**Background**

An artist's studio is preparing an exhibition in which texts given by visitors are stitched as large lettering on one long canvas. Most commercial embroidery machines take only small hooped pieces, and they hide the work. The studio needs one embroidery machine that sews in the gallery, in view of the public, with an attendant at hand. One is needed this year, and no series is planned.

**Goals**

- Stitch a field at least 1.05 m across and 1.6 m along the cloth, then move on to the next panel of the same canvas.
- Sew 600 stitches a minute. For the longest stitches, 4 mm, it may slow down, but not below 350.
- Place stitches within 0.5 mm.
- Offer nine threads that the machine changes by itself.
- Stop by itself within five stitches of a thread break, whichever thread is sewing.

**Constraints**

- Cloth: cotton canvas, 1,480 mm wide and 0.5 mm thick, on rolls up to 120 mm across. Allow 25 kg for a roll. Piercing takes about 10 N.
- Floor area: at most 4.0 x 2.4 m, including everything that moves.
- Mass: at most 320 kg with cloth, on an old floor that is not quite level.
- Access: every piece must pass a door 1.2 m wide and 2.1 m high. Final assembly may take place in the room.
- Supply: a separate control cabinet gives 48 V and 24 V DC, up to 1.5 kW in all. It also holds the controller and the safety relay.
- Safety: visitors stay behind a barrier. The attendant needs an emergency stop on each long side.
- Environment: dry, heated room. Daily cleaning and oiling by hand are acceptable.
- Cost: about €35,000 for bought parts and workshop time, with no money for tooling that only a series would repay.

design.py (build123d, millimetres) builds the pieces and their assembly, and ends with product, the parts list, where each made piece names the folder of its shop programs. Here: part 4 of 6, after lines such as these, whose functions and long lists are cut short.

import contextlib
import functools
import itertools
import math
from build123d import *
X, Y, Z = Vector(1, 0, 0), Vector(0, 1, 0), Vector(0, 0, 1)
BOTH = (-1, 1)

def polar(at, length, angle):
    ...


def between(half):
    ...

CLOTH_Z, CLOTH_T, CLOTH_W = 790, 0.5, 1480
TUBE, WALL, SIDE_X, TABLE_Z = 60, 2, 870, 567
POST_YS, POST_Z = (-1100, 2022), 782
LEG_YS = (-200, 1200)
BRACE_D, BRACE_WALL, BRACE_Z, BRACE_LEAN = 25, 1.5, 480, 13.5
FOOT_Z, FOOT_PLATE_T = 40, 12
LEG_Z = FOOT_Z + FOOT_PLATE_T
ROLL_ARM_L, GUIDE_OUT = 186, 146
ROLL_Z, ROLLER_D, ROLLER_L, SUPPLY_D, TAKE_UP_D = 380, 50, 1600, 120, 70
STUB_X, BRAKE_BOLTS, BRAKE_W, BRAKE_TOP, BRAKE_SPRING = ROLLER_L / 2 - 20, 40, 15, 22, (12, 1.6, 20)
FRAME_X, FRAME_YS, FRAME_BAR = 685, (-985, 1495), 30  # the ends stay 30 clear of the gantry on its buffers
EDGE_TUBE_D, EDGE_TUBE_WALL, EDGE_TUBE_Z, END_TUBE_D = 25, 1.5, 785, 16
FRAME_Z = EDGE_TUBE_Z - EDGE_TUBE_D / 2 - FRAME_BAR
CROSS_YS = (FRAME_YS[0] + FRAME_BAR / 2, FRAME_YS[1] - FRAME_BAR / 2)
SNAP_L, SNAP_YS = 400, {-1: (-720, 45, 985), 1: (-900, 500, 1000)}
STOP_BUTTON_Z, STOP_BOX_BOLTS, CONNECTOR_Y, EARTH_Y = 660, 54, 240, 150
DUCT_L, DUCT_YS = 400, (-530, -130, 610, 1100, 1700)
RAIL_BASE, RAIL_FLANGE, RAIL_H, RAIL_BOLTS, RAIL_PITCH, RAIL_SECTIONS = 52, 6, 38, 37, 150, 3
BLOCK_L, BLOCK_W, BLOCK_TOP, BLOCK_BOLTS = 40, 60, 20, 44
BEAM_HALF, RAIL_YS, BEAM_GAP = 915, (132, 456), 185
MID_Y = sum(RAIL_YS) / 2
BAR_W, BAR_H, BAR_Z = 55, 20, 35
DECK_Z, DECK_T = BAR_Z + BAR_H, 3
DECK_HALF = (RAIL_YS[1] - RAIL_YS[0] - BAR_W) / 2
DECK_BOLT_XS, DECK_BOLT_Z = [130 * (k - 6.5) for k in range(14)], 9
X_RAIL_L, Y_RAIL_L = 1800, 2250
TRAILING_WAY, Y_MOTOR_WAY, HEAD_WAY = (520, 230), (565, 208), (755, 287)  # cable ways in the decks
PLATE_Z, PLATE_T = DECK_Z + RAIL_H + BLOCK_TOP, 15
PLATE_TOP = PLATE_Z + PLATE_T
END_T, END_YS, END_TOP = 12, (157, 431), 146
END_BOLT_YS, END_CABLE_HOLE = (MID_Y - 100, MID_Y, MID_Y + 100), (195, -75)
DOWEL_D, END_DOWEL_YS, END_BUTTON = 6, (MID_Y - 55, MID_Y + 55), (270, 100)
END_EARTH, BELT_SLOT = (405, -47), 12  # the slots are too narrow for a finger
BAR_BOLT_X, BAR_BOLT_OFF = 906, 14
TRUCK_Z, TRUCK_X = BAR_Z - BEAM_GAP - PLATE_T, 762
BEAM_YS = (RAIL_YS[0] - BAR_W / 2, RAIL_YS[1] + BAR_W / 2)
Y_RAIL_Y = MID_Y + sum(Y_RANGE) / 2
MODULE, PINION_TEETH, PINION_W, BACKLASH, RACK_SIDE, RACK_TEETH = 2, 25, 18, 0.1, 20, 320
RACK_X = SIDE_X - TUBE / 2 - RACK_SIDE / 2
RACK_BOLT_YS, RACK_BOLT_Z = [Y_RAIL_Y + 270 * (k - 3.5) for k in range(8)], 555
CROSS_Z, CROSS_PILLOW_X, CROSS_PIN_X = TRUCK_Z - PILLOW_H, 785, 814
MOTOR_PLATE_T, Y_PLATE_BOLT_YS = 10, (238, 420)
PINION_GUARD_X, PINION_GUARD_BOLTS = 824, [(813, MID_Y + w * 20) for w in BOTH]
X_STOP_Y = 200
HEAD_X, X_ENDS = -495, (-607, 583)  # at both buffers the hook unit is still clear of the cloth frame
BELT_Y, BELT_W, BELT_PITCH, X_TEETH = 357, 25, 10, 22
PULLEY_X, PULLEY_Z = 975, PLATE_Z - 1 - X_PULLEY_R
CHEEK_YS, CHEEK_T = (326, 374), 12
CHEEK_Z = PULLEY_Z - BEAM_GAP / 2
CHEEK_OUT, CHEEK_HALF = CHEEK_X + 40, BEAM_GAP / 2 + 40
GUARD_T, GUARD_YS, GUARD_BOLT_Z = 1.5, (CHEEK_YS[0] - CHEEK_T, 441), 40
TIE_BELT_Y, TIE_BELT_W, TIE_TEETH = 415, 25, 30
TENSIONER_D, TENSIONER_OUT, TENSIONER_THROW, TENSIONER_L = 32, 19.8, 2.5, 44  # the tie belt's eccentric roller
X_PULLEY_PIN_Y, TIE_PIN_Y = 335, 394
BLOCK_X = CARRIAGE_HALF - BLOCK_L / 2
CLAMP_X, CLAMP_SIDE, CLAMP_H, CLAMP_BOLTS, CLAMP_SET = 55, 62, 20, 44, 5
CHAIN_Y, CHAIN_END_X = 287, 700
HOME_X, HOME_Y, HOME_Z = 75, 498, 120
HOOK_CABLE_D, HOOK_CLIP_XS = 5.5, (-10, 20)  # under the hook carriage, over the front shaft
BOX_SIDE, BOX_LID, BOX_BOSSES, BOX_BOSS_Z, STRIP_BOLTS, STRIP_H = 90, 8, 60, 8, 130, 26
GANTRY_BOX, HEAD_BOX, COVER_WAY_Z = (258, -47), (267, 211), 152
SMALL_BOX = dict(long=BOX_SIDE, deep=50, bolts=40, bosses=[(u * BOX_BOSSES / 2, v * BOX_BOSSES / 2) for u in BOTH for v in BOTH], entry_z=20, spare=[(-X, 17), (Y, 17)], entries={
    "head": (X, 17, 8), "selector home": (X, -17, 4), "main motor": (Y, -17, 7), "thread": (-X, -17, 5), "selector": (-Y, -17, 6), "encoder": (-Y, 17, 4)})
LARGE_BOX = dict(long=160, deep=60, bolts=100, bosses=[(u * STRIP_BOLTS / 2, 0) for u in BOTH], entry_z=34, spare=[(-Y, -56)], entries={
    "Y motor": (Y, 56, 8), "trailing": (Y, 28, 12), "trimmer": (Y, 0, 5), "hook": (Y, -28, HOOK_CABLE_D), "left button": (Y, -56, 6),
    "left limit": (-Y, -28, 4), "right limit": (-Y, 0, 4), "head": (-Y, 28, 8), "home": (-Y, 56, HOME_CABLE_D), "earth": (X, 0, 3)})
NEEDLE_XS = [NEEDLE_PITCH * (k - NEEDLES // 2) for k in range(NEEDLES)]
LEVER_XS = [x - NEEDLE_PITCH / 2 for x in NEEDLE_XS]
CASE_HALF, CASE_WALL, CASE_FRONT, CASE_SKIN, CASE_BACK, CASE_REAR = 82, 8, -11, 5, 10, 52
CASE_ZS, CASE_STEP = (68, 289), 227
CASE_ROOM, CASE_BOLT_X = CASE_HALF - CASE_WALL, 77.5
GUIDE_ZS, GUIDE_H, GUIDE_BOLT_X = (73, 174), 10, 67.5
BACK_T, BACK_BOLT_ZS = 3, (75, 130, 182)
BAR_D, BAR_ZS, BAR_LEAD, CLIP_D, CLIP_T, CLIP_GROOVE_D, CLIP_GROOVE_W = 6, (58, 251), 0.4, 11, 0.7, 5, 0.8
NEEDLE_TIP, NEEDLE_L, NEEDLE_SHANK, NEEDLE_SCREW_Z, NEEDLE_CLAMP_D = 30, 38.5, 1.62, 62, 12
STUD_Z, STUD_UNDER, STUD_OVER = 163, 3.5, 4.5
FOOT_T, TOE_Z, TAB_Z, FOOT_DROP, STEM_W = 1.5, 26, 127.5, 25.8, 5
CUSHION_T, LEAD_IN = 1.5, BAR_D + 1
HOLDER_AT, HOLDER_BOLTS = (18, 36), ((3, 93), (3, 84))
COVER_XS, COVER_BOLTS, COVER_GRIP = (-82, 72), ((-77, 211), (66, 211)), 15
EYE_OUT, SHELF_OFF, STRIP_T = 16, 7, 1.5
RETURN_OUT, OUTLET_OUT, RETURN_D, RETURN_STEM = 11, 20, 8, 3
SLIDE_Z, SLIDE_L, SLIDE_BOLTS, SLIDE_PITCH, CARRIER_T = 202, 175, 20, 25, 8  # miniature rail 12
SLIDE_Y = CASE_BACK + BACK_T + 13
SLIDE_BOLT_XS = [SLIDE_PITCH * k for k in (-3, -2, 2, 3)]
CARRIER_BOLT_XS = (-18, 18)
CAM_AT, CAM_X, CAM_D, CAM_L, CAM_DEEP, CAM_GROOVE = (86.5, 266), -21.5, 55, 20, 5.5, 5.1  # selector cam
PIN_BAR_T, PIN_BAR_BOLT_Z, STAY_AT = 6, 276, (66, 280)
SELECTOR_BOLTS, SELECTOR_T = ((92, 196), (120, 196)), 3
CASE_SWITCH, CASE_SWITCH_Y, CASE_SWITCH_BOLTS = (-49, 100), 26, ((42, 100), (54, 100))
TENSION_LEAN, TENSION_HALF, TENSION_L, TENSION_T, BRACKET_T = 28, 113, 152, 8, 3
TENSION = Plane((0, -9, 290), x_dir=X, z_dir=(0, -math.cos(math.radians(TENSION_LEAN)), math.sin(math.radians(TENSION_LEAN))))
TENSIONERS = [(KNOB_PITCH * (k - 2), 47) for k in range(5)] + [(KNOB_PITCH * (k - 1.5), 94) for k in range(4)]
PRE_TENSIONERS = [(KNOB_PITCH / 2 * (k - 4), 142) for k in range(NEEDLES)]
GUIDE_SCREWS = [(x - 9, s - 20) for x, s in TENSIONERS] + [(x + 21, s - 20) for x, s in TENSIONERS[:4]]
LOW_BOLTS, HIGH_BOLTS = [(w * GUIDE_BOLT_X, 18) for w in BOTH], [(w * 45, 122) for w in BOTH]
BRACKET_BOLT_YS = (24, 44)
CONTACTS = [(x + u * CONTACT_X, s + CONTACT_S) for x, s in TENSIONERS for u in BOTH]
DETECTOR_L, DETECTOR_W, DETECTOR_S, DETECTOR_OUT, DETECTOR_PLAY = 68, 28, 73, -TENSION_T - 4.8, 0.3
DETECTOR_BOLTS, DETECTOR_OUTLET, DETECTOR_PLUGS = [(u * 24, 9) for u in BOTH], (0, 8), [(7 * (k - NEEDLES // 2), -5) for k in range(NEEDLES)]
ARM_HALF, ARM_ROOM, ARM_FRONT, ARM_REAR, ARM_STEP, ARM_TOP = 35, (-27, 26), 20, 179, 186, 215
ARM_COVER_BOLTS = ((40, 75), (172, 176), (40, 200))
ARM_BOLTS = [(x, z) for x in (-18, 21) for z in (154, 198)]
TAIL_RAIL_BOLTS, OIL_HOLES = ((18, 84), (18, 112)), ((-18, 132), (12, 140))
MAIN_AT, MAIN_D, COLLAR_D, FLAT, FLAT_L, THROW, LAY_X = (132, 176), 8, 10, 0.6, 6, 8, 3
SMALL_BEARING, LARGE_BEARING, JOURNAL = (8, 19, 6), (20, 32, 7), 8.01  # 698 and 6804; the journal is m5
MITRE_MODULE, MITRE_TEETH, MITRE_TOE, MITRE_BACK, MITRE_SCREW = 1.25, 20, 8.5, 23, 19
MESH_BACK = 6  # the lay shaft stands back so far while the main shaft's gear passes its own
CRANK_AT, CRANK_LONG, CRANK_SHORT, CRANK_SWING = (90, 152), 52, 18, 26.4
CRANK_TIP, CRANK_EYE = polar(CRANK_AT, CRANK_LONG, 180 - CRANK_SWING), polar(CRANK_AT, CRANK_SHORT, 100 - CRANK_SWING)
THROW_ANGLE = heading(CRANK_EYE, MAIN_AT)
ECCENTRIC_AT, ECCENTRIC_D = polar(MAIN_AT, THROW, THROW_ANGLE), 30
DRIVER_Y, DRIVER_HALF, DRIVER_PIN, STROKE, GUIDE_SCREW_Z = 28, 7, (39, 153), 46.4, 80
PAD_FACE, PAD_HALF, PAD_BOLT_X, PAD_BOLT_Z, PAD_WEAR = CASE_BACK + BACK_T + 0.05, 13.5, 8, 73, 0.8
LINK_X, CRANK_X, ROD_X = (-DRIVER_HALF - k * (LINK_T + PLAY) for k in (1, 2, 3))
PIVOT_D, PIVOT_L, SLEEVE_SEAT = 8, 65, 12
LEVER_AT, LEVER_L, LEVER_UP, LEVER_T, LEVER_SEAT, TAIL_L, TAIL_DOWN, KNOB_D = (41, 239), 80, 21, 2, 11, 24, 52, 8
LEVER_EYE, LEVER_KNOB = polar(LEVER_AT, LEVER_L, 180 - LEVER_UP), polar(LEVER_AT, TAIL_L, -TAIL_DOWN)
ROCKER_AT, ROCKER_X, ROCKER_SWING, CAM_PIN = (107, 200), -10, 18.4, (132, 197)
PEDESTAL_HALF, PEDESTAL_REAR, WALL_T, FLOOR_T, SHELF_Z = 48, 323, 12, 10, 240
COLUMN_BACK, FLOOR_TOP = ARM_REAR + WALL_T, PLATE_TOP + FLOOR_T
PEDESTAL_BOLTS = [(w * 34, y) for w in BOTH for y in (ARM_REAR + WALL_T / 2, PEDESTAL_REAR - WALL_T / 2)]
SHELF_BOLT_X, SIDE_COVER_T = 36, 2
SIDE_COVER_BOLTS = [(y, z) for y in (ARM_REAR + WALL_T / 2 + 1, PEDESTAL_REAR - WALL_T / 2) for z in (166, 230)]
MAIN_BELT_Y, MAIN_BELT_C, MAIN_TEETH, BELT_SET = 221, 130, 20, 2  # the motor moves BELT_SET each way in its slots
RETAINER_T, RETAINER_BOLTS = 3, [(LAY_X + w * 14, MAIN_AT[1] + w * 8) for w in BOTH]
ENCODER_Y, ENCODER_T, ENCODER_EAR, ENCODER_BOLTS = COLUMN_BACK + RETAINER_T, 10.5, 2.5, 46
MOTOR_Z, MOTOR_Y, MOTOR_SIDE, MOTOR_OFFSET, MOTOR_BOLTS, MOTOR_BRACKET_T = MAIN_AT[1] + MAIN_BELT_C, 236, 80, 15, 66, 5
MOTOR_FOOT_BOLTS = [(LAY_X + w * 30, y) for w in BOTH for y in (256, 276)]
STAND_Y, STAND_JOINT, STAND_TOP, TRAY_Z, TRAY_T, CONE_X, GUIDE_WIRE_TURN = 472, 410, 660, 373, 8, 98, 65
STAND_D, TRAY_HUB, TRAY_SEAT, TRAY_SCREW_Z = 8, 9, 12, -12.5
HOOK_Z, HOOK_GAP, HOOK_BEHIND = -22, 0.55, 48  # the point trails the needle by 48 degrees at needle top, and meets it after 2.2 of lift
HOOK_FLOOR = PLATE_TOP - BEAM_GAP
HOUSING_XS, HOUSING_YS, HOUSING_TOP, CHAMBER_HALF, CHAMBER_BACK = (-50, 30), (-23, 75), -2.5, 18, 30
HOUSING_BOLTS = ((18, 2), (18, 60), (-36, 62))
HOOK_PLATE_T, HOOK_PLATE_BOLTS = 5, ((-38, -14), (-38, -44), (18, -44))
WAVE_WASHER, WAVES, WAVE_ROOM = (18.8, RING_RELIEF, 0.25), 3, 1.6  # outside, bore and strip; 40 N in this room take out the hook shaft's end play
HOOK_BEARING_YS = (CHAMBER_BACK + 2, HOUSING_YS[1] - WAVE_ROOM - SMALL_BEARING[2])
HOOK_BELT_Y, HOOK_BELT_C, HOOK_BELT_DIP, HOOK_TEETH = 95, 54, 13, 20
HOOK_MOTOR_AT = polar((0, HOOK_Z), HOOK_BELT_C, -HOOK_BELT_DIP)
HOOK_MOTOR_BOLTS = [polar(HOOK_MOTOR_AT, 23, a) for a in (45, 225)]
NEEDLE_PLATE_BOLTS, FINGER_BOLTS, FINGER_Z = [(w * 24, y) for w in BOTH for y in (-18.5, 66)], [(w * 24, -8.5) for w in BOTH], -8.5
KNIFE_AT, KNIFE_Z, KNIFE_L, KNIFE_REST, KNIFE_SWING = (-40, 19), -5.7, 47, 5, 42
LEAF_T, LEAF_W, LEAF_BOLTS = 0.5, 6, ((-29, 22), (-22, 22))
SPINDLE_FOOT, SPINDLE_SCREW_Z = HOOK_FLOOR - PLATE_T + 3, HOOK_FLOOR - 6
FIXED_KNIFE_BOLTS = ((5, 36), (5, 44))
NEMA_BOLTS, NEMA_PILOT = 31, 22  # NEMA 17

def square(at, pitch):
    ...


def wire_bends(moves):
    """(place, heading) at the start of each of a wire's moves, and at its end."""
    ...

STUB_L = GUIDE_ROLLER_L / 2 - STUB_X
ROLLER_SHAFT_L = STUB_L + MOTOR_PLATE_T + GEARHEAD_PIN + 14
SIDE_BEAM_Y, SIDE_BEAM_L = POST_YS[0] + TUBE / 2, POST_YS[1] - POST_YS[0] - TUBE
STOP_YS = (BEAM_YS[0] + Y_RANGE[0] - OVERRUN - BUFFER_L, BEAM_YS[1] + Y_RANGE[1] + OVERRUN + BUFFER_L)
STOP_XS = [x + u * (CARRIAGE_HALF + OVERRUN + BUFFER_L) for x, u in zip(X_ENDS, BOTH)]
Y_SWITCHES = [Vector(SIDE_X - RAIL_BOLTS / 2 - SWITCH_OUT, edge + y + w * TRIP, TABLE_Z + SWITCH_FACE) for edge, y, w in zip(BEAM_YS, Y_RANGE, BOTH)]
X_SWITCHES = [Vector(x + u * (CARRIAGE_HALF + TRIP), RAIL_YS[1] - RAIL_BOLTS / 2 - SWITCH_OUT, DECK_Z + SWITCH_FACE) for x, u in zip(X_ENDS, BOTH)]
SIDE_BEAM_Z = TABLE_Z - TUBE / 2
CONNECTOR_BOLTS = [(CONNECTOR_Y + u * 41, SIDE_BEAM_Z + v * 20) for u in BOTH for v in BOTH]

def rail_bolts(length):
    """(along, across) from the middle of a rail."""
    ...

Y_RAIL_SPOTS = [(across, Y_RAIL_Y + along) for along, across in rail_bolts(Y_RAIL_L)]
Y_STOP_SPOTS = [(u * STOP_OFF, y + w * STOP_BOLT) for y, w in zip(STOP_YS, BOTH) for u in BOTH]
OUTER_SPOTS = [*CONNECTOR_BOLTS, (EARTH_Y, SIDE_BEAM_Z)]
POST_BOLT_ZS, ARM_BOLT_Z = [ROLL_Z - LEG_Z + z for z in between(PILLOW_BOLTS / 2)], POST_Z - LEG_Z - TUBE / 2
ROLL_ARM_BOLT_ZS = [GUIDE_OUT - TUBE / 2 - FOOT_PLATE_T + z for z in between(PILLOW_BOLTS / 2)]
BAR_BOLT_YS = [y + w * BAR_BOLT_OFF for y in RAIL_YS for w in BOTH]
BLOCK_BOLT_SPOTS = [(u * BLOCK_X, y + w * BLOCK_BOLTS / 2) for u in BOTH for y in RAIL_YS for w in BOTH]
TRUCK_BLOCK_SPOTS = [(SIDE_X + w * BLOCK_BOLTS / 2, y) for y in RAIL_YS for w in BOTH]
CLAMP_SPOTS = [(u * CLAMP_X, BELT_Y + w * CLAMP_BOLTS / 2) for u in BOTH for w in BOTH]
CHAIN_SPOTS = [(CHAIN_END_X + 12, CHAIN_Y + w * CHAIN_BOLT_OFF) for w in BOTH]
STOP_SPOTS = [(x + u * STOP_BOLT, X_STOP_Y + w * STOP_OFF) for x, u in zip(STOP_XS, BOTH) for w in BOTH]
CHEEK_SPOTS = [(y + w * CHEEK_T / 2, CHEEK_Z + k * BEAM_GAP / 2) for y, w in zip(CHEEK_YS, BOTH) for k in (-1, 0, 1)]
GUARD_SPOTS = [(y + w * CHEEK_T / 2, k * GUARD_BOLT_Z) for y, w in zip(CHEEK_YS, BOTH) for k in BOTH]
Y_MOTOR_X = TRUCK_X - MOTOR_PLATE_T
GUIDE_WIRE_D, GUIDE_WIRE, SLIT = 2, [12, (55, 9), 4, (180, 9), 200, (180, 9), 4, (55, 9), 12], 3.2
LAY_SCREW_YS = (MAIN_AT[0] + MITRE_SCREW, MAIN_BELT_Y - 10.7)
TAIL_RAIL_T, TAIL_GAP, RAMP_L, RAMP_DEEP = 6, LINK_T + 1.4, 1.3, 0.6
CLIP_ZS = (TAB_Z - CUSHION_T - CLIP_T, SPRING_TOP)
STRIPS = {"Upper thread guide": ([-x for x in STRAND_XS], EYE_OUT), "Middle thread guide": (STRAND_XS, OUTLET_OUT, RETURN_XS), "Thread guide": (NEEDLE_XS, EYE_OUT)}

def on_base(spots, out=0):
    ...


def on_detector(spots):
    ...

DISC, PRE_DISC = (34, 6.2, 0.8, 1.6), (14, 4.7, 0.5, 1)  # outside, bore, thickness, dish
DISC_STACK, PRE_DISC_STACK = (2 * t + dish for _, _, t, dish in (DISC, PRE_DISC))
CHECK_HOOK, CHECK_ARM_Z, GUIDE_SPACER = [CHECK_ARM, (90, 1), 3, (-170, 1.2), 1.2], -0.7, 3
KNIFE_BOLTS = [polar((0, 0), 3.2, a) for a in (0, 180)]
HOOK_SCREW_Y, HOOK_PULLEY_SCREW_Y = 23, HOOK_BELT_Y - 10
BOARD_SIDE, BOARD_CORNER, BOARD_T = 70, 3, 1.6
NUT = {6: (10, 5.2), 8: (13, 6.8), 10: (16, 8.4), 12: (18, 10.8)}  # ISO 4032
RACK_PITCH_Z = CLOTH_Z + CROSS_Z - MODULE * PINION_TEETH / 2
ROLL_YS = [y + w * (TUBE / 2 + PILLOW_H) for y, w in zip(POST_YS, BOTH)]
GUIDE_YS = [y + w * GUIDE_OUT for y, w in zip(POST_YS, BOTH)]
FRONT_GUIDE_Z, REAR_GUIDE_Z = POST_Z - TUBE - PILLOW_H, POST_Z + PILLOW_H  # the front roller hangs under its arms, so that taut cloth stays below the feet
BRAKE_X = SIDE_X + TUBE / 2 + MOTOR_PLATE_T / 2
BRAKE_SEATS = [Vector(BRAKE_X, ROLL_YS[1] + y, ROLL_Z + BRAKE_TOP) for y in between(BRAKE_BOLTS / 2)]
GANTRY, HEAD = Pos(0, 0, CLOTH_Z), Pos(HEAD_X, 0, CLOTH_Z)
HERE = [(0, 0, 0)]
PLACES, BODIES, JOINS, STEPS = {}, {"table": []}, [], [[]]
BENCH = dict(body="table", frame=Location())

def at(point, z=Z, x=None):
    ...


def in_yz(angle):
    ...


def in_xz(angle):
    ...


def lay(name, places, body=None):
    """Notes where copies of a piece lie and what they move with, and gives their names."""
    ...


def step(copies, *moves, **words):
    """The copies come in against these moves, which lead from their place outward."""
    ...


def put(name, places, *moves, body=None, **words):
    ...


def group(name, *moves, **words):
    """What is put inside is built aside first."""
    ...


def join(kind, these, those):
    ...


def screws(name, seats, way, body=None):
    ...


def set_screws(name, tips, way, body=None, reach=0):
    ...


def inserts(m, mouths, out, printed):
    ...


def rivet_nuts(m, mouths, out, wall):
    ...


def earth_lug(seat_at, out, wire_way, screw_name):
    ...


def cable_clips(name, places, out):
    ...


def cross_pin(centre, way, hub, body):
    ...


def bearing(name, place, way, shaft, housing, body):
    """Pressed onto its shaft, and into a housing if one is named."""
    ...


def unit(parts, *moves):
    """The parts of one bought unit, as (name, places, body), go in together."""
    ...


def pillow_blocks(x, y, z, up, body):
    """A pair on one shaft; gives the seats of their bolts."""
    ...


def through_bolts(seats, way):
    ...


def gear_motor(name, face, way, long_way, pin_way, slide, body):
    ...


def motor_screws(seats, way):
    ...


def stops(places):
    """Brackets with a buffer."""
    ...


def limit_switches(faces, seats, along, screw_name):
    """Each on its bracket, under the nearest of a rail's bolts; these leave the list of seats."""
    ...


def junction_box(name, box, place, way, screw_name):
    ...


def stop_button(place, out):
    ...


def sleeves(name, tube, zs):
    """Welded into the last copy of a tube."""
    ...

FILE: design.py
def build_table():
    ends = list(zip(POST_YS, BOTH))
    beams = put("Left side beam", [at((-SIDE_X, SIDE_BEAM_Y, SIDE_BEAM_Z), Y, X)])
    crosses = put("Cross beam", [at((TUBE / 2 - SIDE_X, y, SIDE_BEAM_Z), X, Y) for y in CROSS_YS], X * 100)
    beams += put("Right side beam", [at((SIDE_X, SIDE_BEAM_Y, SIDE_BEAM_Z), Y, X)], X * 100)
    posts = []
    for u, (y, w) in itertools.product(BOTH, ends):
        with group(f"post {u} {w}", Y * w * 30):
            posts += put("Post", [at((u * SIDE_X, y, LEG_Z), Z, X * -w)])
            sleeves("Bolt sleeve", "Post", POST_BOLT_ZS)
            sleeves("Arm sleeve", "Post", [ARM_BOLT_Z])
    legs = put("Leg", [(u * SIDE_X, y, LEG_Z) for u in BOTH for y in LEG_YS], -Z * 100)
    feet = [(u * SIDE_X, y) for ys in (POST_YS, LEG_YS) for u in BOTH for y in ys]
    soles = put("Tube end", [(x, y, FOOT_Z) for x, y in feet], -Z * 30)
    braces = put("Brace", [at((TUBE / 2 - SIDE_X, y, BRACE_Z), in_xz(-BRACE_LEAN), in_xz(90 - BRACE_LEAN)) for y in LEG_YS], Y * 60)
    uprights = put("Upright", [(u * FRAME_X, y, TABLE_Z) for y in CROSS_YS for u in BOTH], Z * 100)
    bar_z = FRAME_Z + FRAME_BAR / 2
    edges = put("Edge bar", [at((u * FRAME_X, FRAME_YS[0], bar_z), Y, X) for u in BOTH], Z * 100)
    end_bars = put("End bar", [at((FRAME_BAR / 2 - FRAME_X, y, bar_z), X, Y) for y in CROSS_YS], Z * 100)
    edge_tubes = put("Edge tube", [at((u * FRAME_X, FRAME_YS[0], EDGE_TUBE_Z), Y) for u in BOTH], Z * 100)
    join("weld", edge_tubes, edges)
    join("weld", put("End tube", [at((FRAME_BAR / 2 - FRAME_X, y, FRAME_Z + FRAME_BAR + END_TUBE_D / 2), X) for y in CROSS_YS], Z * 100), end_bars)
    outside = SIDE_X + TUBE / 2
    join("weld", put("Feed motor plate", [at((outside, ROLL_YS[0], ROLL_Z), X, Y)], X * 30), posts[2:3])
    join("weld", put("Brake lug", [at((outside + MOTOR_PLATE_T, ROLL_YS[1], ROLL_Z), -X, -Y)], X * 30), posts[3:])
    for these, those in ((posts, beams), (legs, beams), (crosses * 2, beams), (braces * 2, legs), (soles, posts + legs), (uprights, crosses), (uprights, edges * 2), (end_bars * 2, edges)):
        join("weld", these, those)

    with_nut = NUT[12][1]
    for x, y in feet:
        with group(f"foot {x} {y}", -Z * 40):
            put("Levelling foot", [(x, y, 0)])
            put("Nut M12", [(x, y, FOOT_Z - with_nut)], Z * 45)
    join("press", put("Tube plug", [(u * SIDE_X, y, POST_Z) for u in BOTH for y in POST_YS], Z * 15), posts)
    for y, w in zip(FRAME_YS, BOTH):
        join("press", put("Small tube plug", [at((u * FRAME_X, y, bar_z), Y * w, X) for u in BOTH], Y * w * 15), edges)
        join("press", put("Edge tube plug", [at((u * FRAME_X, y, EDGE_TUBE_Z), Y * w) for u in BOTH], Y * w * 15), edge_tubes)  # the cloth is fed over these ends
    for y, w in ends:
        out = lambda u, reach: at((u * SIDE_X, y + w * (TUBE / 2 + reach), POST_Z - TUBE / 2), Y * w, X * w)
        for u in BOTH:
            with group(f"roll arm {u} {w}", Y * w * 30):
                arm = put("Roll arm", [out(u, FOOT_PLATE_T)])
                sleeves("Bolt sleeve", "Roll arm", ROLL_ARM_BOLT_ZS)
                join("weld", put("Tube end", [out(u, 0)], Y * -w * 20), arm)
                join("press", put("Tube plug", [out(u, FOOT_PLATE_T + ROLL_ARM_L)], Y * w * 15), arm)
        screws("Hex bolt M12x80", [out(u, -TUBE).position for u in BOTH], Y * w)
    for u, beam in zip(BOTH, beams):
        rivet_nuts(6, [(u * SIDE_X + x, y, TABLE_Z) for x, y in Y_RAIL_SPOTS + Y_STOP_SPOTS], Z, [beam])
        rivet_nuts(6, [(u * (SIDE_X - TUBE / 2), y, RACK_BOLT_Z) for y in RACK_BOLT_YS], X * -u, [beam])
    rivet_nuts(5, [(outside, y, z) for y, z in OUTER_SPOTS], X, beams[1:])
    put("Supply connector", [at((outside, CONNECTOR_Y, SIDE_BEAM_Z), X, Y)], X * 20)
    screws("Cap screw M5x20", [(outside + 5, y, z) for y, z in CONNECTOR_BOLTS], -X)
    earth_lug((outside, EARTH_Y, SIDE_BEAM_Z), X, Y, "Cap screw M5x16")
    for y in DUCT_YS:
        join("glue", put("Cable duct", [(outside, y, SIDE_BEAM_Z)], X * 20), beams[1:])
    for (y, w), post in zip(ends, posts[2:]):
        place = at((SIDE_X, y - w * TUBE / 2, STOP_BUTTON_Z), Y * -w, X)
        rivet_nuts(4, [(place * Pos(0, v)).position for v in between(STOP_BOX_BOLTS / 2)], Y * -w, [post])
        stop_button(place, Y * -w)


def shaft_rail(axis, middle, along, length):
    """Gives the seats of its bolts."""
    place = at(middle, Z, along)
    unit([(f"{axis} shaft support", [place * Pos(k * length / RAIL_SECTIONS, 0, 0) for k in (-1, 0, 1)]), (f"{axis} shaft", [at(Vector(middle) + Z * RAIL_H, along)])], Z * 20)
    return [(place * Pos(u, v, RAIL_FLANGE)).position for u, v in rail_bolts(length)]


def ball_blocks(centres, along, body, *moves):
    places = [at(p, Z, along) for p in centres]
    join("press", *unit([("Ball block", places, body), ("Ball bush", places, body)], *moves))


def build_y_axis():
    BENCH.update(body="table", frame=Location())
    for u in BOTH:
        seats = shaft_rail("Y", (u * SIDE_X, Y_RAIL_Y, TABLE_Z), Y, Y_RAIL_L)
        put("Rack", [(u * RACK_X, Y_RAIL_Y, RACK_PITCH_Z)], X * -u * 30)
        screws("Cap screw M6x35", [(u * (RACK_X - RACK_SIDE / 2), y, RACK_BOLT_Z) for y in RACK_BOLT_YS], X * u)
        if u > 0:
            limit_switches(Y_SWITCHES, seats, Y, "Cap screw M6x25")
        screws("Cap screw M6x20", seats, -Z)
        for y in RAIL_YS[::-1]:
            ball_blocks([(u * SIDE_X, y, TABLE_Z + RAIL_H)], Y, "gantry", Y * (Y_RAIL_Y - Y_RAIL_L / 2 - BLOCK_L - y), Z * 240)
        stops([at((u * SIDE_X, y, TABLE_Z), Z, Y * w) for y, w in zip(STOP_YS, BOTH)])

    BENCH.update(body="gantry", frame=GANTRY)
    on_shaft = lambda x: Vector(x, MID_Y, CROSS_Z)
    with group("cross shaft", Z * 75, X * 1900):
        put("Cross shaft", [at(on_shaft(0), X, Y)], body="cross shaft")
        seats = gear_motor("Y motor", on_shaft(Y_MOTOR_X), -X, Y, Z, X * 300, "cross shaft")
        put("Y motor plate", [at(on_shaft(Y_MOTOR_X), X, Y)], X * 100)
        motor_screws(seats, X)
        bolts = pillow_blocks(CROSS_PILLOW_X, MID_Y, CROSS_Z, -Z, "cross shaft")
        for u in BOTH:
            pinion = put("Pinion", [at(on_shaft(u * RACK_X), X * -u, -Z)], X * u * 40, body="cross shaft")
            cross_pin(on_shaft(u * CROSS_PIN_X), Z, pinion, "cross shaft")
    for u in BOTH:
        with group(f"truck {u}", Z * 70):
            put("Truck", [at((u * BEAM_HALF, MID_Y, TRUCK_Z), Z, X * u)])
            put("Pinion guard", [at((u * PINION_GUARD_X, MID_Y, TRUCK_Z), Z, X * u)], -Z * 10)
            screws("Pan screw M4x8", [(u * x, y, TRUCK_Z - GUARD_T) for x, y in PINION_GUARD_BOLTS], Z)
    screws("Countersunk screw M5x25", [(u * x, y, TRUCK_Z + PLATE_T) for u in BOTH for x, y in TRUCK_BLOCK_SPOTS], -Z)
    screws("Flange bolt M10x30", bolts, Z)
    screws("Cap screw M6x25", [(Y_MOTOR_X, y, TRUCK_Z + PLATE_T / 2) for y in Y_PLATE_BOLT_YS], X)


def build_beam(drop, carriage):
    deck, on_deck = put("Deck", [(0, MID_Y, DECK_Z - drop)]), lambda spots: [(x, y, DECK_Z - drop) for x, y in spots]
    rivet_nuts(6, on_deck(STOP_SPOTS), Z, deck)
    rivet_nuts(4, on_deck(CHAIN_SPOTS), Z, deck)
    join("snap", put("Deck grommet", on_deck([Y_MOTOR_WAY if drop else HEAD_WAY]), Z * 10), deck)
    for y, edge, w in zip(RAIL_YS, BEAM_YS, BOTH):
        put("Beam bar", [(0, y, BAR_Z - drop)], Y * w * 30)
        screws("Washer screw M6x65", [(x, edge, BAR_Z + DECK_BOLT_Z - drop) for x in DECK_BOLT_XS], Y * -w)
        put("Nut M6", [at((x, MID_Y + w * (DECK_HALF - DECK_T), BAR_Z + DECK_BOLT_Z - drop), Y * -w, X) for x in DECK_BOLT_XS], Y * -w * 8)
        seats = shaft_rail("X", (0, y, DECK_Z - drop), X, X_RAIL_L)
        if w > 0 and not drop:
            limit_switches(X_SWITCHES, seats, -X, "Cap screw M6x30")
        for k, seat_at in enumerate(seats):
            if (seat_at - Vector(HOME_X, RAIL_YS[1] + RAIL_BOLTS / 2, DECK_Z + RAIL_FLANGE)).length < 1:
                put("Home bracket", [seat_at], Y * 20)
                seats[k] += Z * 2
        screws("Cap screw M6x30", seats, -Z)
        ball_blocks([(HEAD_X + u * BLOCK_X, y, DECK_Z + RAIL_H - drop) for u in BOTH], X, carriage, -X * 520)


def bar_screws(drop):
    screws("Cap screw M6x25", [(u * BAR_BOLT_X, y, BAR_Z - PLATE_T - drop) for u in BOTH for y in BAR_BOLT_YS], Z)
    bars = [f"Beam bar-{len(PLACES['Beam bar']) - k}" for k in (1, 0)]
    join("press", put("Bar dowel", [(u * BAR_BOLT_X, y, BAR_Z - 12 - drop) for y in RAIL_YS for u in BOTH], Z * 34), bars)


def end_screws(z):
    for u, plate in zip(BOTH, ("Left end plate-1", "Right end plate-1")):
        screws("Cap screw M6x25", [(u * (BEAM_HALF + END_T), y, z) for y in END_BOLT_YS], X * -u)
        join("press", put("End dowel", [at((u * (BEAM_HALF + END_T), y, z), X * -u) for y in END_DOWEL_YS], X * u * 26), [plate])


def x_stops(drop):
    stops([at((x, X_STOP_Y, DECK_Z - drop), Z, X * u) for x, u in zip(STOP_XS, BOTH)])


ON_END_PLATE, ON_SIDE_COVER = at((BEAM_HALF, *GANTRY_BOX), -X, Y), at((PEDESTAL_HALF + SIDE_COVER_T, *HEAD_BOX), X, Y)  # the junction boxes
COIL_AT, COIL_R, COIL_X = (172, 170), 34, 87  # the spare length of the selector's cable


def build_end(u):
    """The right end drives both belts; the left one carries their idlers."""
    face, x, width = u * (BEAM_HALF + END_T), u * PULLEY_X, LARGE_BEARING[2]
    shafts = [(f"{level} {'drive' if u > 0 else 'idler'}", PULLEY_Z - drop) for level, drop in (("upper", 0), ("lower", BEAM_GAP))]
    cheek_screws = lambda spots: screws("Countersunk screw M6x25", [(u * BEAM_HALF, y, z) for y, z in spots], X * u)
    put("Right end plate" if u > 0 else "Left end plate", [(u * (BEAM_HALF + END_T / 2) - END_T / 2, 0, 0)])
    near, far = ([copy] for copy in lay("Cheek", [at((face, y + w * CHEEK_T, CHEEK_Z), Y * -w, X * u) for y, w in zip(CHEEK_YS, BOTH)]))
    step(near, X * u * 20)
    cheek_screws(CHEEK_SPOTS[:3])
    for body, z in shafts:
        with group(body, Y * 160):
            shaft = put(f"{body.capitalize()} shaft" if u > 0 else "Idler shaft", [at((x, BELT_Y, z), Y, X)], body=body)
            cross_pin((x, X_PULLEY_PIN_Y, z), X, put("X pulley", [at((x, BELT_Y, z), -Y, X)], Y * 100, body=body), body)
            bearing("Large bearing", at((x, CHEEK_YS[0] - width, z), Y), -Y * 90, shaft, near, body)
            bearing("Large bearing", at((x, CHEEK_YS[1], z), Y), Y * 60, shaft, far, body)
    step(far, Y * 60)
    cheek_screws(CHEEK_SPOTS[3:])
    stop_button(at((face, *END_BUTTON), X * u, Y), X * u)
    if u < 0:
        return
    for (body, z), way in zip(shafts, (Z, -Z)):
        cross_pin((x, TIE_PIN_Y, z), way, put("Tie pulley", [at((x, TIE_BELT_Y, z), -Y, Z)], Y * 40, body=body), body)
    put("Tie belt", [at((x, TIE_BELT_Y, PULLEY_Z - BEAM_GAP), -Y, Z)], in_place="wound")  # it goes on together with both pulleys
    bolt_at = Vector(x + TENSIONER_OUT, CHEEK_YS[1] + CHEEK_T, CHEEK_Z)
    sleeve = at(bolt_at + Z * TENSIONER_THROW, Y, Z)
    unit([("Tensioner", [sleeve]), ("Tensioner roller", [sleeve * Pos(0, 0, 15)], "tensioner")], X * 50)
    screws("Cap screw M8x55", [bolt_at + Y * TENSIONER_L], -Y)
    motor_screws(gear_motor("X motor", (x, CHEEK_YS[0] - CHEEK_T, PULLEY_Z - BEAM_GAP), -Y, Z, X, -Y * 80, "lower drive"), Y)
    on = junction_box("Gantry box", LARGE_BOX, ON_END_PLATE, -X, "Pan screw M4x12")
    put("Terminal strip", [ON_END_PLATE * Pos(0, 0, BOX_BOSS_Z)], -X * 50)
    screws("Pan screw M3x12", on(LARGE_BOX["bosses"], BOX_BOSS_Z + 6), X)
    put("Gantry box lid", [ON_END_PLATE * Pos(0, 0, LARGE_BOX["deep"] - BOX_LID)], -X * 10)
    earth_lug((BEAM_HALF, *END_EARTH), -X, -Y, "Cap screw M5x10")


def belt_and_chain(drop, unit_name):
    BENCH.update(body="gantry", frame=GANTRY)
    put("X belt", [at((-PULLEY_X, BELT_Y, PULLEY_Z - drop), -Y, X)], in_place="threaded")
    run = lay(f"{unit_name} chain run", [(0, CHAIN_Y, DECK_Z - drop)])
    step(run + lay(f"{unit_name} chain loop", [(HEAD_X, CHAIN_Y, DECK_Z - drop)], f"{unit_name.lower()} carriage"), in_place="threaded")
    screws("Pan screw M4x16", [(x, y, DECK_Z - drop + 3) for x, y in CHAIN_SPOTS], -Z)

def fix_carriage(drop):
    top = PLATE_TOP - drop
    screws("Countersunk screw M5x25", [(x, y, top) for x, y in BLOCK_BOLT_SPOTS], -Z)
    for u in BOTH:
        put("Belt clamp", [at((u * CLAMP_X, BELT_Y, PLATE_Z - drop), Z, X * u)], -Z * 8, X * (125 - u * CLAMP_X), Y * 46, Z * 120)
        screws("Washer screw M6x40", [(x, y, top) for x, y in CLAMP_SPOTS if x * u > 0], -Z)


def guards():
    for u in BOTH:
        edge = u * (BEAM_HALF + END_T + CHEEK_OUT)
        put("Guard", [at((edge, 0, CHEEK_Z), Z * u, X * u)], X * u * 100)
        screws("Pan screw M4x8", [(edge + u * GUARD_T, y, CHEEK_Z + z) for y, z in GUARD_SPOTS], X * -u)


def stepper(name, face, way, flat_way, body):
    place = at(face, way, X if way == Z else Y)
    return [(name, [place]), (f"{name} shaft", [at(face, way, flat_way)], body)]


def build_hook_unit():
    on_axis = lambda y: Vector(0, y, HOOK_Z)
    knife_way, flat_way = Vector(polar((0, 0), 1, KNIFE_REST)), in_xz(90 - HOOK_BELT_DIP)
    knife_at = lambda z: Vector(*KNIFE_AT, z)
    put("Hook carriage", [(0, 0, HOOK_FLOOR - PLATE_T)])
    cable_clips("Hook cable clip", [at((x, RAIL_YS[0], HOOK_FLOOR - PLATE_T), -Z, X * u) for x, u in zip(HOOK_CLIP_XS, BOTH)], -Z)
    with group("trimmer drive", -Z * 80):
        unit(stepper("Trimmer motor", knife_at(HOOK_FLOOR - PLATE_T), Z, -knife_way, "knife"))
        put("Knife spindle", [at(knife_at(0), Z, knife_way)], Z * 30, body="knife")
        set_screws("Set screw M3x4 with thread lock", [knife_at(SPINDLE_SCREW_Z) - knife_way * 2], knife_way, "knife")
    screws("Countersunk screw M3x18", [(x, y, HOOK_FLOOR) for x, y in square(KNIFE_AT, NEMA_BOLTS)], -Z)
    housing = put("Hook housing", HERE, Z * 60)
    screws("Cap screw M5x25", [(x, y, HOOK_FLOOR - PLATE_T) for x, y in HOUSING_BOLTS], Z)
    with group("hook shaft", Y * 70):
        shaft = put("Hook shaft", [at(on_axis(0), Y, flat_way)], body="hook")
        bearing("Small bearing", at(on_axis(HOOK_BEARING_YS[0]), Y), -Y * 25, shaft, housing, "hook")
        bearing("Small bearing", at(on_axis(HOOK_BEARING_YS[1]), Y), Y * 40, shaft, None, "hook")  # slides in the housing's H7 seat, under the wave washer
    put("Wave washer", [at(on_axis(HOUSING_YS[1] - WAVE_ROOM), Y)], Y * 30)
    place = [at(on_axis(0), Y, Z)]
    unit([("Hook", place, "hook"), ("Basket", place), ("Bobbin case", place), ("Bobbin", place)], -Y * 60)
    set_screws("Set screw M4x4 with thread lock", [on_axis(HOOK_SCREW_Y) + Z * MAIN_D / 2], -Z, "hook")
    back, motor_at = HOUSING_YS[1] + HOOK_PLATE_T, lambda y: Vector(HOOK_MOTOR_AT[0], y, HOOK_MOTOR_AT[1])
    put("Hook motor plate", HERE, Y * 30)
    screws("Cap screw M4x12", [(x, back, z) for x, z in HOOK_PLATE_BOLTS], -Y)
    unit([("Hook motor", [at(motor_at(HOUSING_YS[1]), Y, -Z)]), ("Hook motor shaft", [at(motor_at(HOUSING_YS[1]), Y, flat_way)], "hook motor")], -Y * 110)
    screws("Cap screw M4x10 with thread lock", [(x, back, z) for x, z in HOOK_MOTOR_BOLTS], -Y)
    for on, body in ((on_axis, "hook"), (motor_at, "hook motor")):
        put("Hook pulley", [at(on(HOOK_BELT_Y), -Y, flat_way)], Y * 25, body=body)
        set_screws("Set screw M4x4 with thread lock", [on(HOOK_PULLEY_SCREW_Y) + flat_way * (MAIN_D / 2 - FLAT)], -flat_way, body)
    put("Hook belt", [at(on_axis(HOOK_BELT_Y), -Y, in_xz(-HOOK_BELT_DIP))], in_place="wound")  # it goes on together with both pulleys
    put("Basket finger", HERE, Z * 10)
    screws("Pan screw M2x6", [(x, y, FINGER_Z + 2) for x, y in FINGER_BOLTS], -Z)
    put("Knife spring", HERE, Z * 10)
    screws("Pan screw M2x4 with thread lock", [(x, y, FINGER_Z + LEAF_T) for x, y in LEAF_BOLTS], -Z)
    knife = at(knife_at(KNIFE_Z), Z, knife_way)
    put("Moving knife", [knife], Z * 10, body="knife")
    screws("Pan screw M2x4 with thread lock", [(knife * Pos(x, y, 1)).position for x, y in KNIFE_BOLTS], -Z, "knife")
    put("Fixed knife", [(0, 0, KNIFE_Z + 1)], Z * 10)
    screws("Countersunk screw M2x6", [(x, y, KNIFE_Z + 3) for x, y in FIXED_KNIFE_BOLTS], -Z)


def build_arm():
    """Both shafts get their bearings on the press, before they go into the arm."""
    left, right = ARM_ROOM
    width, flat_way = SMALL_BEARING[2], in_xz(180 + THROW_ANGLE - 180 / MITRE_TEETH)
    across = lambda spot, x=0: at((x, *spot), X, Y)
    keyed = lambda spot, x=0: at((x, *spot), X, in_yz(THROW_ANGLE))
    lay_at = lambda y: Vector(LAY_X, y, MAIN_AT[1])
    hinge = lambda spot, x, body: put("Shoulder screw", [at((x, *spot), -X)], -X * 12, body=body)
    arm, cover, column = put("Arm", HERE), lay("Arm cover", HERE), lay("Column", HERE)
    put("Driver", HERE, -X * 50, body="driver")
    put("Guide shaft", [(0, DRIVER_Y, 0)], -Z * 125)
    set_screws("Set screw M4x8 with thread lock", [(-MAIN_D / 2, DRIVER_Y, GUIDE_SCREW_Z)], X, reach=16)
    join("press", put("Pivot pin", [across(spot, -PIVOT_L / 2) for spot in (CRANK_AT, ROCKER_AT)], -X * 10), arm)
    lay_parts = put("Mitre gear", [at(lay_at(MAIN_AT[0]), Y, flat_way)], -X * 60, body="lay shaft")
    with group("lay shaft", Y * 50):
        lay_shaft = put("Lay shaft", [at(lay_at(MAIN_AT[0]), Y, flat_way)], body="lay shaft")
        lay_parts += lay_shaft + bearing("Small bearing", at(lay_at(ARM_REAR - 2 * width), Y), Y * 65, lay_shaft, None, "lay shaft")  # slides in the arm's H7 seat; the pilot ring shuts it in
        lay_parts += put("Pilot ring", [at(lay_at(ARM_REAR - width), Y)], Y * 60)
        lay_parts += bearing("Small bearing", at(lay_at(COLUMN_BACK - width), Y), Y * 45, lay_shaft, column, "lay shaft")
    lay_parts += set_screws("Set screw M4x6 with thread lock", [lay_at(LAY_SCREW_YS[0]) + flat_way * (MAIN_D / 2 - FLAT)], -flat_way, "lay shaft")
    with group("rocker", -X * 65):
        rocker = put("Rocker", HERE, body="rocker")
        join("glue", put("Rocker sleeve", [across(ROCKER_AT)], X * 25, body="rocker"), rocker)
        follower = [at((ROCKER_X, *CAM_PIN), -X)]
        unit([("Cam follower stud", follower, "rocker"), ("Cam follower", follower, "cam follower")], -X * 8)
    put("Driver link", HERE, -X * 25, body="link")
    hinge(DRIVER_PIN, -DRIVER_HALF, "driver")
    with group("bell crank", -X * 65):
        crank = put("Bell crank", HERE, body="bell crank")
        join("glue", put("Crank sleeve", [across(CRANK_AT)], X * 20, body="bell crank"), crank)
    hinge(CRANK_TIP, LINK_X, "link")
    with group("main shaft", -X * 70, aside=dict.fromkeys(lay_parts, Y * MESH_BACK)):
        shaft = put("Main shaft", [keyed(MAIN_AT)], body="main shaft")
        put("Key", [keyed(MAIN_AT)], in_yz(THROW_ANGLE) * 6, body="main shaft")
        put("Mitre gear", [keyed(MAIN_AT, LAY_X)], X * 30, body="main shaft")
        set_screws("Set screw M4x6 with thread lock", [Vector(LAY_X + MITRE_SCREW, *MAIN_AT) + in_yz(THROW_ANGLE) * (MAIN_D / 2 - FLAT)], -in_yz(THROW_ANGLE), "main shaft")
        bearing("Small bearing", across(MAIN_AT, right), X * 10, shaft, arm, "main shaft")
        put("Take-up cam", [keyed(MAIN_AT)], -X * 30, body="main shaft")
        put("Needle rod", HERE, -X * 20, body="rod")
        put("Eccentric", [keyed(ECCENTRIC_AT)], -X * 20, body="main shaft")
        bearing("Small bearing", across(MAIN_AT, left - width), -X * 10, shaft, cover, "main shaft")
    hinge(CRANK_EYE, CRANK_X, "bell crank")
    step(cover, -X * 15)
    screws("Cap screw M4x16", [(-ARM_HALF, y, z) for y, z in ARM_COVER_BOLTS], X)
    put("Tail rail", HERE, Z * 20)
    screws("Pan screw M4x12", [(x, y, ARM_TOP + TAIL_RAIL_T) for x, y in TAIL_RAIL_BOLTS], -Z)
    put("Rail carrier", HERE, -Y * 20)
    screws("Countersunk screw M4x16", [(x, SLIDE_Y, SLIDE_Z + 4) for x in CARRIER_BOLT_XS], Y)
    put("Slide rail", [SLIDE], -Y * 20)
    screws("Cap screw M3x10", [(x, SLIDE_Y - 3.5, SLIDE_Z) for x in SLIDE_BOLT_XS], Y)
    put("Slide pad", HERE, -Y * 20)
    screws("Countersunk screw M3x12", [(x, PAD_FACE + PAD_WEAR, PAD_BOLT_Z) for x in between(PAD_BOLT_X)], Y)
    return column, lay_shaft, flat_way


SLIDE = at((0, SLIDE_Y, SLIDE_Z), -Y, X)


def build_pedestal(column, lay_shaft, flat_way):
    on_shaft = lambda y, z: Vector(LAY_X, y, z)
    step(column, Y * 55)
    screws("Cap screw M6x25", [(x, COLUMN_BACK, z) for x, z in ARM_BOLTS], -Y)
    put("Bearing retainer", HERE, Y * 40)
    screws("Countersunk screw M4x12", [(x, ENCODER_Y, z) for x, z in RETAINER_BOLTS], -Y)
    place = [at(on_shaft(ENCODER_Y, MAIN_AT[1]), Y, -X)]
    _, hub = unit([("Needle encoder", place), ("Needle encoder hub", place, "lay shaft")], Y * 40)
    join("press", hub, lay_shaft)
    screws("Pan screw M3x5", [(LAY_X + w * ENCODER_BOLTS / 2, ENCODER_Y + ENCODER_EAR, MAIN_AT[1]) for w in BOTH], -Y)
    put("Main pulley", [at(on_shaft(MAIN_BELT_Y, MAIN_AT[1]), -Y, flat_way)], Y * 25, body="lay shaft")
    set_screws("Set screw M4x6 with thread lock", [on_shaft(LAY_SCREW_YS[1], MAIN_AT[1]) + flat_way * (MAIN_D / 2 - FLAT)], -flat_way, "lay shaft")
    put("Pedestal floor", HERE, -Z * 10)
    put("Pedestal back", HERE, Z * 10)
    screws("Countersunk screw M6x25", [(x, y, PLATE_TOP) for x, y in PEDESTAL_BOLTS], Z)
    put("Shelf", HERE, Y * 20)
    screws("Countersunk screw M4x20", [(w * SHELF_BOLT_X, ARM_REAR, SHELF_Z + FLOOR_T / 2) for w in BOTH], Y)
    screws("Countersunk screw M4x20", [(w * SHELF_BOLT_X / 2, PEDESTAL_REAR - WALL_T / 2, SHELF_Z + FLOOR_T) for w in BOTH], -Z)
    put("Motor bracket", HERE, Z * 10)
    screws("Cap screw M6x16", [(x, y, SHELF_Z + FLOOR_T + MOTOR_BRACKET_T) for x, y in MOTOR_FOOT_BOLTS], -Z)
    put("Main pulley", [at(on_shaft(MAIN_BELT_Y, MOTOR_Z), -Y, X)], Z * 60, body="main motor")
    put("Main belt", [at(on_shaft(MAIN_BELT_Y, MAIN_AT[1]), -Y, Z)], in_place="threaded")
    place = [at(on_shaft(MOTOR_Y, MOTOR_Z), -Y, X)]
    unit([("Main motor", place), ("Main motor shaft", place, "main motor")], Y * 70)
    screws("Washer screw M5x16", [(x, MOTOR_Y - MOTOR_BRACKET_T, z) for x, z in square((LAY_X, MOTOR_Z + MOTOR_OFFSET), MOTOR_BOLTS)], Y)
    set_screws("Set screw M4x6 with thread lock", [on_shaft(LAY_SCREW_YS[1], MOTOR_Z) + X * (MAIN_D / 2 - FLAT)], -X, "main motor")
    for u, name in zip(BOTH, ("Left side cover", "Right side cover")):
        face = u * (PEDESTAL_HALF + SIDE_COVER_T)
        with group(name.lower(), X * u * 12):
            cover = put(name, [(min(face, u * PEDESTAL_HALF), 0, 0)])
            join("snap", put("Cover grommet", [at((face, CHAIN_Y, COVER_WAY_Z), X * u)], X * u * 10), cover)
            if u > 0:
                rivet_nuts(4, [(face, HEAD_BOX[0] + w * SMALL_BOX["bolts"] / 2, HEAD_BOX[1]) for w in BOTH], X, cover)
        screws("Pan screw M4x8", [(face, y, z) for y, z in SIDE_COVER_BOLTS], X * -u)


def thread_guide(name, place, top, screw_name="Pan screw M3x12"):
    """An angle strip with its eyelets and screws."""
    on = lambda *point: (place * Pos(point)).position
    shelf_way, out = (on(0, 1, 0) - on(0, 0, 0)) * top, on(0, 0, 1) - on(0, 0, 0)
    eye_xs, eye_out, *returns = STRIPS[name]
    with group(name.lower(), out * 10):
        strip = put(name, [place])
        join("glue", put("Eyelet", [at(on(x, SHELF_OFF - STRIP_T * (top < 0), eye_out), shelf_way) for x in eye_xs], shelf_way * 5), strip)
        for xs in returns:
            join("glue", put("Return ring", [at(on(x, SHELF_OFF, RETURN_OUT), shelf_way, X) for x in xs], shelf_way * 5), strip)
    screws(screw_name, [on(w * GUIDE_BOLT_X, 0, STRIP_T) for w in BOTH], -out)


def each_needle(name, part, place, *moves):
    copies = [lay(name, [place(x)], f"{part} {k + 1}")[0] for k, x in enumerate(NEEDLE_XS)]
    step(copies, *moves)
    return copies


def build_needle_case():
    put("Needle case", HERE)
    guides = put("Bar guide", [(0, 0, z) for z in GUIDE_ZS], Y * 20)
    join("glue", put("Foot stop", [(0, 0, GUIDE_ZS[0] + GUIDE_H / 2)], Z * 5, Y * 20), guides[:1])
    for name, z, top in zip(("Thread guide", "Middle thread guide"), GUIDE_ZS, BOTH):
        thread_guide(name, at((0, CASE_FRONT, z), -Y, X * top), top)
    with group("take-up levers", Y * 110):
        put("Lever shaft", [at((0, *LEVER_AT), X)])
        put("Lever spacer", [at((0, *LEVER_AT), X)], X * 20)
        for k, x in reversed(list(enumerate(LEVER_XS))):
            body = f"lever {k + 1}"
            with group(body, -X * (x + 95)):
                lever = put("Take-up lever", [(x, 0, 0)], body=body)
                join("solder", put("Lever hub", [at((x, *LEVER_AT), X)], X * 12, body=body), lever)
                join("glue", put("Eyelet", [at((x + LEVER_T / 2, *LEVER_EYE), X)], X * 5, body=body), lever)
    for u in BOTH:
        screws("Cap screw M5x16", [(u * CASE_HALF, *LEVER_AT)], X * -u)
    each_needle("Foot cushion", "bar", lambda x: (x, 0, TAB_Z - CUSHION_T / 2), Y * 20)
    each_needle("Presser foot", "foot", lambda x: (x, 0, 0), Y * 20)
    put("Foot spring", [(x, 0, TAB_Z + FOOT_T) for x in NEEDLE_XS], Y * 20)
    each_needle("Stud block", "bar", lambda x: (x, 0, STUD_Z), Y * 20)
    each_needle("Cushion", "bar", lambda x: (x, 0, STUD_Z + STUD_OVER + CUSHION_T / 2), Y * 20)
    each_needle("Needle bar", "bar", lambda x: (x, 0, 0), Z * 240)
    put("Bar spring", [(x, 0, GUIDE_ZS[1] + GUIDE_H / 2) for x in NEEDLE_XS], Z * 115)
    for z in CLIP_ZS:
        each_needle("Clip", "bar", lambda x: at((x, 0, z), Z, -Y), Y * 12)
    each_needle("Stud", "bar", lambda x: at((x, BAR_D / 2 + 16, STUD_Z), Y, X), Y * 10)
    each_needle("Needle clamp", "bar", lambda x: (x, 0, NEEDLE_SCREW_Z), -Z * 12, -Y * 40)
    each_needle("Needle", "bar", lambda x: (x, 0, NEEDLE_TIP), -Z * 50)
    each_needle("Pan screw M3x6", "bar", lambda x: at((x, -NEEDLE_SHANK / 2 - 6, NEEDLE_SCREW_Z), -Y), -Y * 8)
    with group("back plate", Y * 15):
        put("Back plate", HERE)
        put("Slide block", [SLIDE], Y * 10)
        screws("Countersunk screw M3x6 with thread lock", [(x, CASE_BACK, z) for x, z in square((0, SLIDE_Z), SLIDE_BOLTS)], Y)
    screws("Countersunk screw M3x8 with thread lock", [(w * CASE_BOLT_X, CASE_BACK + BACK_T, z) for w in BOTH for z in BACK_BOLT_ZS[1:]], -Y)
    with group("pin bar", Y * 10):
        bar = put("Pin bar", HERE)
        join("glue", put("Cable stay", [at((STAY_AT[0], CASE_REAR, STAY_AT[1]), -X, Y)], Y * 8), bar)
    screws("Countersunk screw M3x12", [(w * CASE_BOLT_X, CASE_REAR + PIN_BAR_T, PIN_BAR_BOLT_Z) for w in BOTH], -Y)
    put("Lever cover", HERE, -Y * 45)
    screws("Pan screw M3x20", [(x, CASE_FRONT - COVER_GRIP, z) for x, z in COVER_BOLTS], Y)


def build_thread_holder():
    put("Holder bracket", [(-CASE_HALF - STRIP_T, 0, 0), (CASE_HALF, 0, 0)], -Y * 40)
    with group("thread holder", Y * 20):
        put("Holder rod", [at((0, *HOLDER_AT), X)])
        put("Holder coil", [at((0.2 - CASE_HALF, *HOLDER_AT), X)], X * 170)
    for u in BOTH:
        screws("Pan screw M3x8", [(u * (CASE_HALF + STRIP_T), y, z) for y, z in (*HOLDER_BOLTS, HOLDER_AT)], X * -u)


def build_tensions():
    out, face = TENSION.z_dir, TENSION.location
    put("Tension bracket", HERE, Z * 10)
    screws("Countersunk screw M3x8 with thread lock", [(w * CASE_BOLT_X, y, CASE_ZS[1] + BRACKET_T) for w in BOTH for y in BRACKET_BOLT_YS], -Z)
    with group("tension base", out * 70):
        base = put("Tension base", [face])
        inserts(4, on_base(TENSIONERS), out, base)
        inserts(3, on_base(PRE_TENSIONERS + GUIDE_SCREWS), out, base)
        inserts(3, on_base(on_detector(DETECTOR_BOLTS), DETECTOR_OUT), -out, base)
        join("glue", put("Contact pin", [at(p, out) for p in on_base(CONTACTS, -TENSION_T)], out * -15), base)  # with epoxy, after their wires are soldered on
        put("Check spring", [face * Pos(spot) for spot in TENSIONERS], out * 10)
        for spots, post, word, stack, t in ((TENSIONERS, "Pan screw M4x35", "Tension", DISC_STACK, DISC[2]), (PRE_TENSIONERS, "Pan screw M3x25", "Pre-tension", PRE_DISC_STACK, PRE_DISC[2])):
            screws(post, on_base(spots, -TENSION_T), out)
            put(f"{word} sleeve", [at(p, out) for p in on_base(spots)], out * 30)  # the thread runs on it, between the discs
            for way in (-out, out):
                put(f"{word} disc", [at(p, way) for p in on_base(spots, stack - t)], out * 30)
            put(f"{word} spring", [at(p, out) for p in on_base(spots, stack)], out * 30)
            put(f"{word} knob", [at(p, out) for p in on_base(spots)], out * 25)
        put("Spacer", [at(p, out) for p in on_base(GUIDE_SCREWS)], out * 40)
        screws("Pan screw M3x8", on_base(GUIDE_SCREWS, GUIDE_SPACER), -out)
        put("Detector board", [at(on_base([(0, DETECTOR_S)], DETECTOR_OUT)[0], -out, X)], out * -20)
        screws("Pan screw M3x8", on_base(on_detector(DETECTOR_BOLTS), DETECTOR_OUT - BOARD_T), out)
    screws("Pan screw M3x12", on_base(HIGH_BOLTS), -out)
    thread_guide("Upper thread guide", face * Pos(0, LOW_BOLTS[0][1], 0) * Rot(0, 0, 180), -1, "Pan screw M3x14")


def build_selector():
    face = -ARM_HALF - SELECTOR_T
    with group("selector", Y * 30):
        unit(stepper("Selector motor", (face, *CAM_AT), X, Y, "selector cam"))
        put("Selector plate", HERE, X * 30)
        screws("Cap screw M3x6 with thread lock", [(-ARM_HALF, y, z) for y, z in square(CAM_AT, NEMA_BOLTS)], -X)
        put("Selector cam", [at((CAM_X, *CAM_AT), X, -Y)], X * 25, body="selector cam")
        set_screws("Set screw M4x8 with thread lock", [(CAM_X, CAM_AT[0] + MAIN_D / 2 - FLAT, CAM_AT[1])], -Y, "selector cam", reach=16)
    screws("Cap screw M4x10 with thread lock", [(face, y, z) for y, z in SELECTOR_BOLTS], X)
    on_switch = lambda y: Vector(CASE_SWITCH[0], y, CASE_SWITCH[1])
    put("Selector switch bracket", HERE, -X * 60)
    screws("Pan screw M4x8", [(-ARM_HALF - 2, y, z) for y, z in CASE_SWITCH_BOLTS], X)
    put("Thin nut M8", [at(on_switch(CASE_SWITCH_Y), -Y)], -X * 60)
    put("Home switch", [at(on_switch(CASE_BACK + BACK_T + 2), -Y)], Y * 15)
    put("Thin nut M8", [at(on_switch(CASE_SWITCH_Y + 2), Y, Z)], Y * 26)


def build_box_and_stand():
    on = junction_box("Junction box", SMALL_BOX, ON_SIDE_COVER, X, "Pan screw M4x16")
    put("Head board", [ON_SIDE_COVER * Pos(0, 0, BOX_BOSS_Z)], X * 40)
    screws("Pan screw M3x8", on(SMALL_BOX["bosses"], BOX_BOSS_Z + BOARD_T), -X)
    put("Box lid", [ON_SIDE_COVER * Pos(0, 0, SMALL_BOX["deep"] - BOX_LID)], X * 10)
    put("Cable tie", [at((COIL_X, *polar(COIL_AT, COIL_R, a)), in_yz(a + 90), X) for a in (180, 270)], in_place="tied")

    with group("stand rod", Z * 20):
        put("Stand rod", [(0, STAND_Y, PLATE_Z)])
        put("Nut M8", [(0, STAND_Y, PLATE_TOP)], -Z * 25)
    with group("tray", Z * 60):
        tray = put("Tray", [(0, STAND_Y, TRAY_Z)])
        inserts(5, [(u * CONE_X, STAND_Y, TRAY_Z) for u in BOTH], Z, tray)
        join("glue", put("Tray collar", [(0, STAND_Y, TRAY_Z)], -Z * 12), tray)
    set_screws("Cap screw M4x12", [(-STAND_D / 2, STAND_Y, TRAY_Z + TRAY_SCREW_Z)], X)
    put("Top rod", [(0, STAND_Y, STAND_JOINT - 10)], Z * 15)
    put("Wire clamp", [at((0, STAND_Y, STAND_TOP), Z, wire_way := Vector(polar((0, 0), 1, GUIDE_WIRE_TURN)))], Z * 15)
    start, way = wire_bends(GUIDE_WIRE)[4]
    middle = Location(polar(start, GUIDE_WIRE[4] / 2, way), way)
    put("Guide wire", [at((0, STAND_Y, STAND_TOP), Z.cross(wire_way), wire_way) * middle.inverse()], Z.cross(wire_way) * 12)
    set_screws("Set screw M5x8 with thread lock", [(0, STAND_Y, STAND_TOP + GUIDE_WIRE_D / 2)], -Z)
    put("Cone pin", [(u * CONE_X, STAND_Y, TRAY_Z - TRAY_T) for u in BOTH], Z * 12)
    holders = put("Cone holder", [(u * CONE_X, STAND_Y, TRAY_Z) for u in BOTH], Z * 140)
    join("rests", holders, tray)
    join("rests", put("Thread cone", [(-CONE_X, STAND_Y, TRAY_Z)], Z * 140), holders[:1])


def roller(body, y, z, up, right_end):
    """A tube with a stub axle welded into each end, in two pillow blocks."""
    with group(body, up * 80):
        tube = put("Roller tube", [at((-ROLLER_L / 2, y, z), X)], body=body)
        for u, name in zip(BOTH, ("Roller stub", right_end)):
            with group(f"{body} end {u}", X * u * 30):
                stub = put(name, [at((u * STUB_X, y, z), X * u, Z)], body=body)
                end = put("Roller disc", [at((u * ROLLER_L / 2, y, z), X * -u)], X * -u * 30, body=body)
            join("weld", end * 2, stub + tube)
            length = ROLLER_SHAFT_L if name == "Roller shaft" else STUB_L
            join("press", put("Round plug", [at((u * (STUB_X + length), y, z), X * u)], X * u * 13, body=body), stub)
        bolts = pillow_blocks(SIDE_X, y, z, up, body)
    through_bolts(bolts, -up)
    return tube


def build_rollers():
    BENCH.update(body="table", frame=Location())
    outside = SIDE_X + TUBE / 2
    for y, w, body, roll in zip(ROLL_YS, BOTH, ("take-up roll", "supply roll"), ("Finished roll", "Supply roll")):
        tube = roller(body, y, ROLL_Z, Y * w, "Roller shaft")
        # The rollers stay in their bearings: the cloth's end is taped to the tube, and it is wound on and off there
        join("rests", put(roll, [at((-CLOTH_W / 2, y, ROLL_Z), X)], body=body, in_place="wound"), tube)
    roller("front guide", GUIDE_YS[0], FRONT_GUIDE_Z, -Z, "Roller stub")
    with group("rear guide", Z * 40):
        tube = put("Guide roller", [at((-outside, GUIDE_YS[1], REAR_GUIDE_Z), X)], body="rear guide")
        bolts = pillow_blocks(SIDE_X, GUIDE_YS[1], REAR_GUIDE_Z, Z, "rear guide")
    through_bolts(bolts, -Z)
    for u in BOTH:
        join("press", put("Round plug", [at((u * outside, GUIDE_YS[1], REAR_GUIDE_Z), X * u)], X * u * 13, body="rear guide"), tube)
    motor_screws(gear_motor("Feed motor", (outside + MOTOR_PLATE_T, ROLL_YS[0], ROLL_Z), X, Z, -Y, X * 80, "take-up roll"), -X)
    put("Brake shoe", [at((BRAKE_X + BRAKE_W / 2, ROLL_YS[1], ROLL_Z), -X, -Y)], Z * 20)
    put("Brake spring", BRAKE_SEATS, Z * 20)
    screws("Washer screw M6x65", [p + Z * BRAKE_SPRING[2] for p in BRAKE_SEATS], -Z)
    cloth = put("Cloth", HERE, in_place="threaded")
    for u, tube in zip(BOTH, ("Edge tube-1", "Edge tube-2")):
        for y in SNAP_YS[u][::-1]:
            from_under_gantry = [-Y * 700] * (0 < y < BEAM_YS[1])
            join("clamp", put("Snap clamp", [at((0, y + SNAP_L / 2, 0), Z, X * u)], X * u * 12 + Z * 14, *from_under_gantry, Z * 700), cloth)
        join("clamp", cloth, [tube])  # by the snap clamps, which come off before the rolls move the cloth on
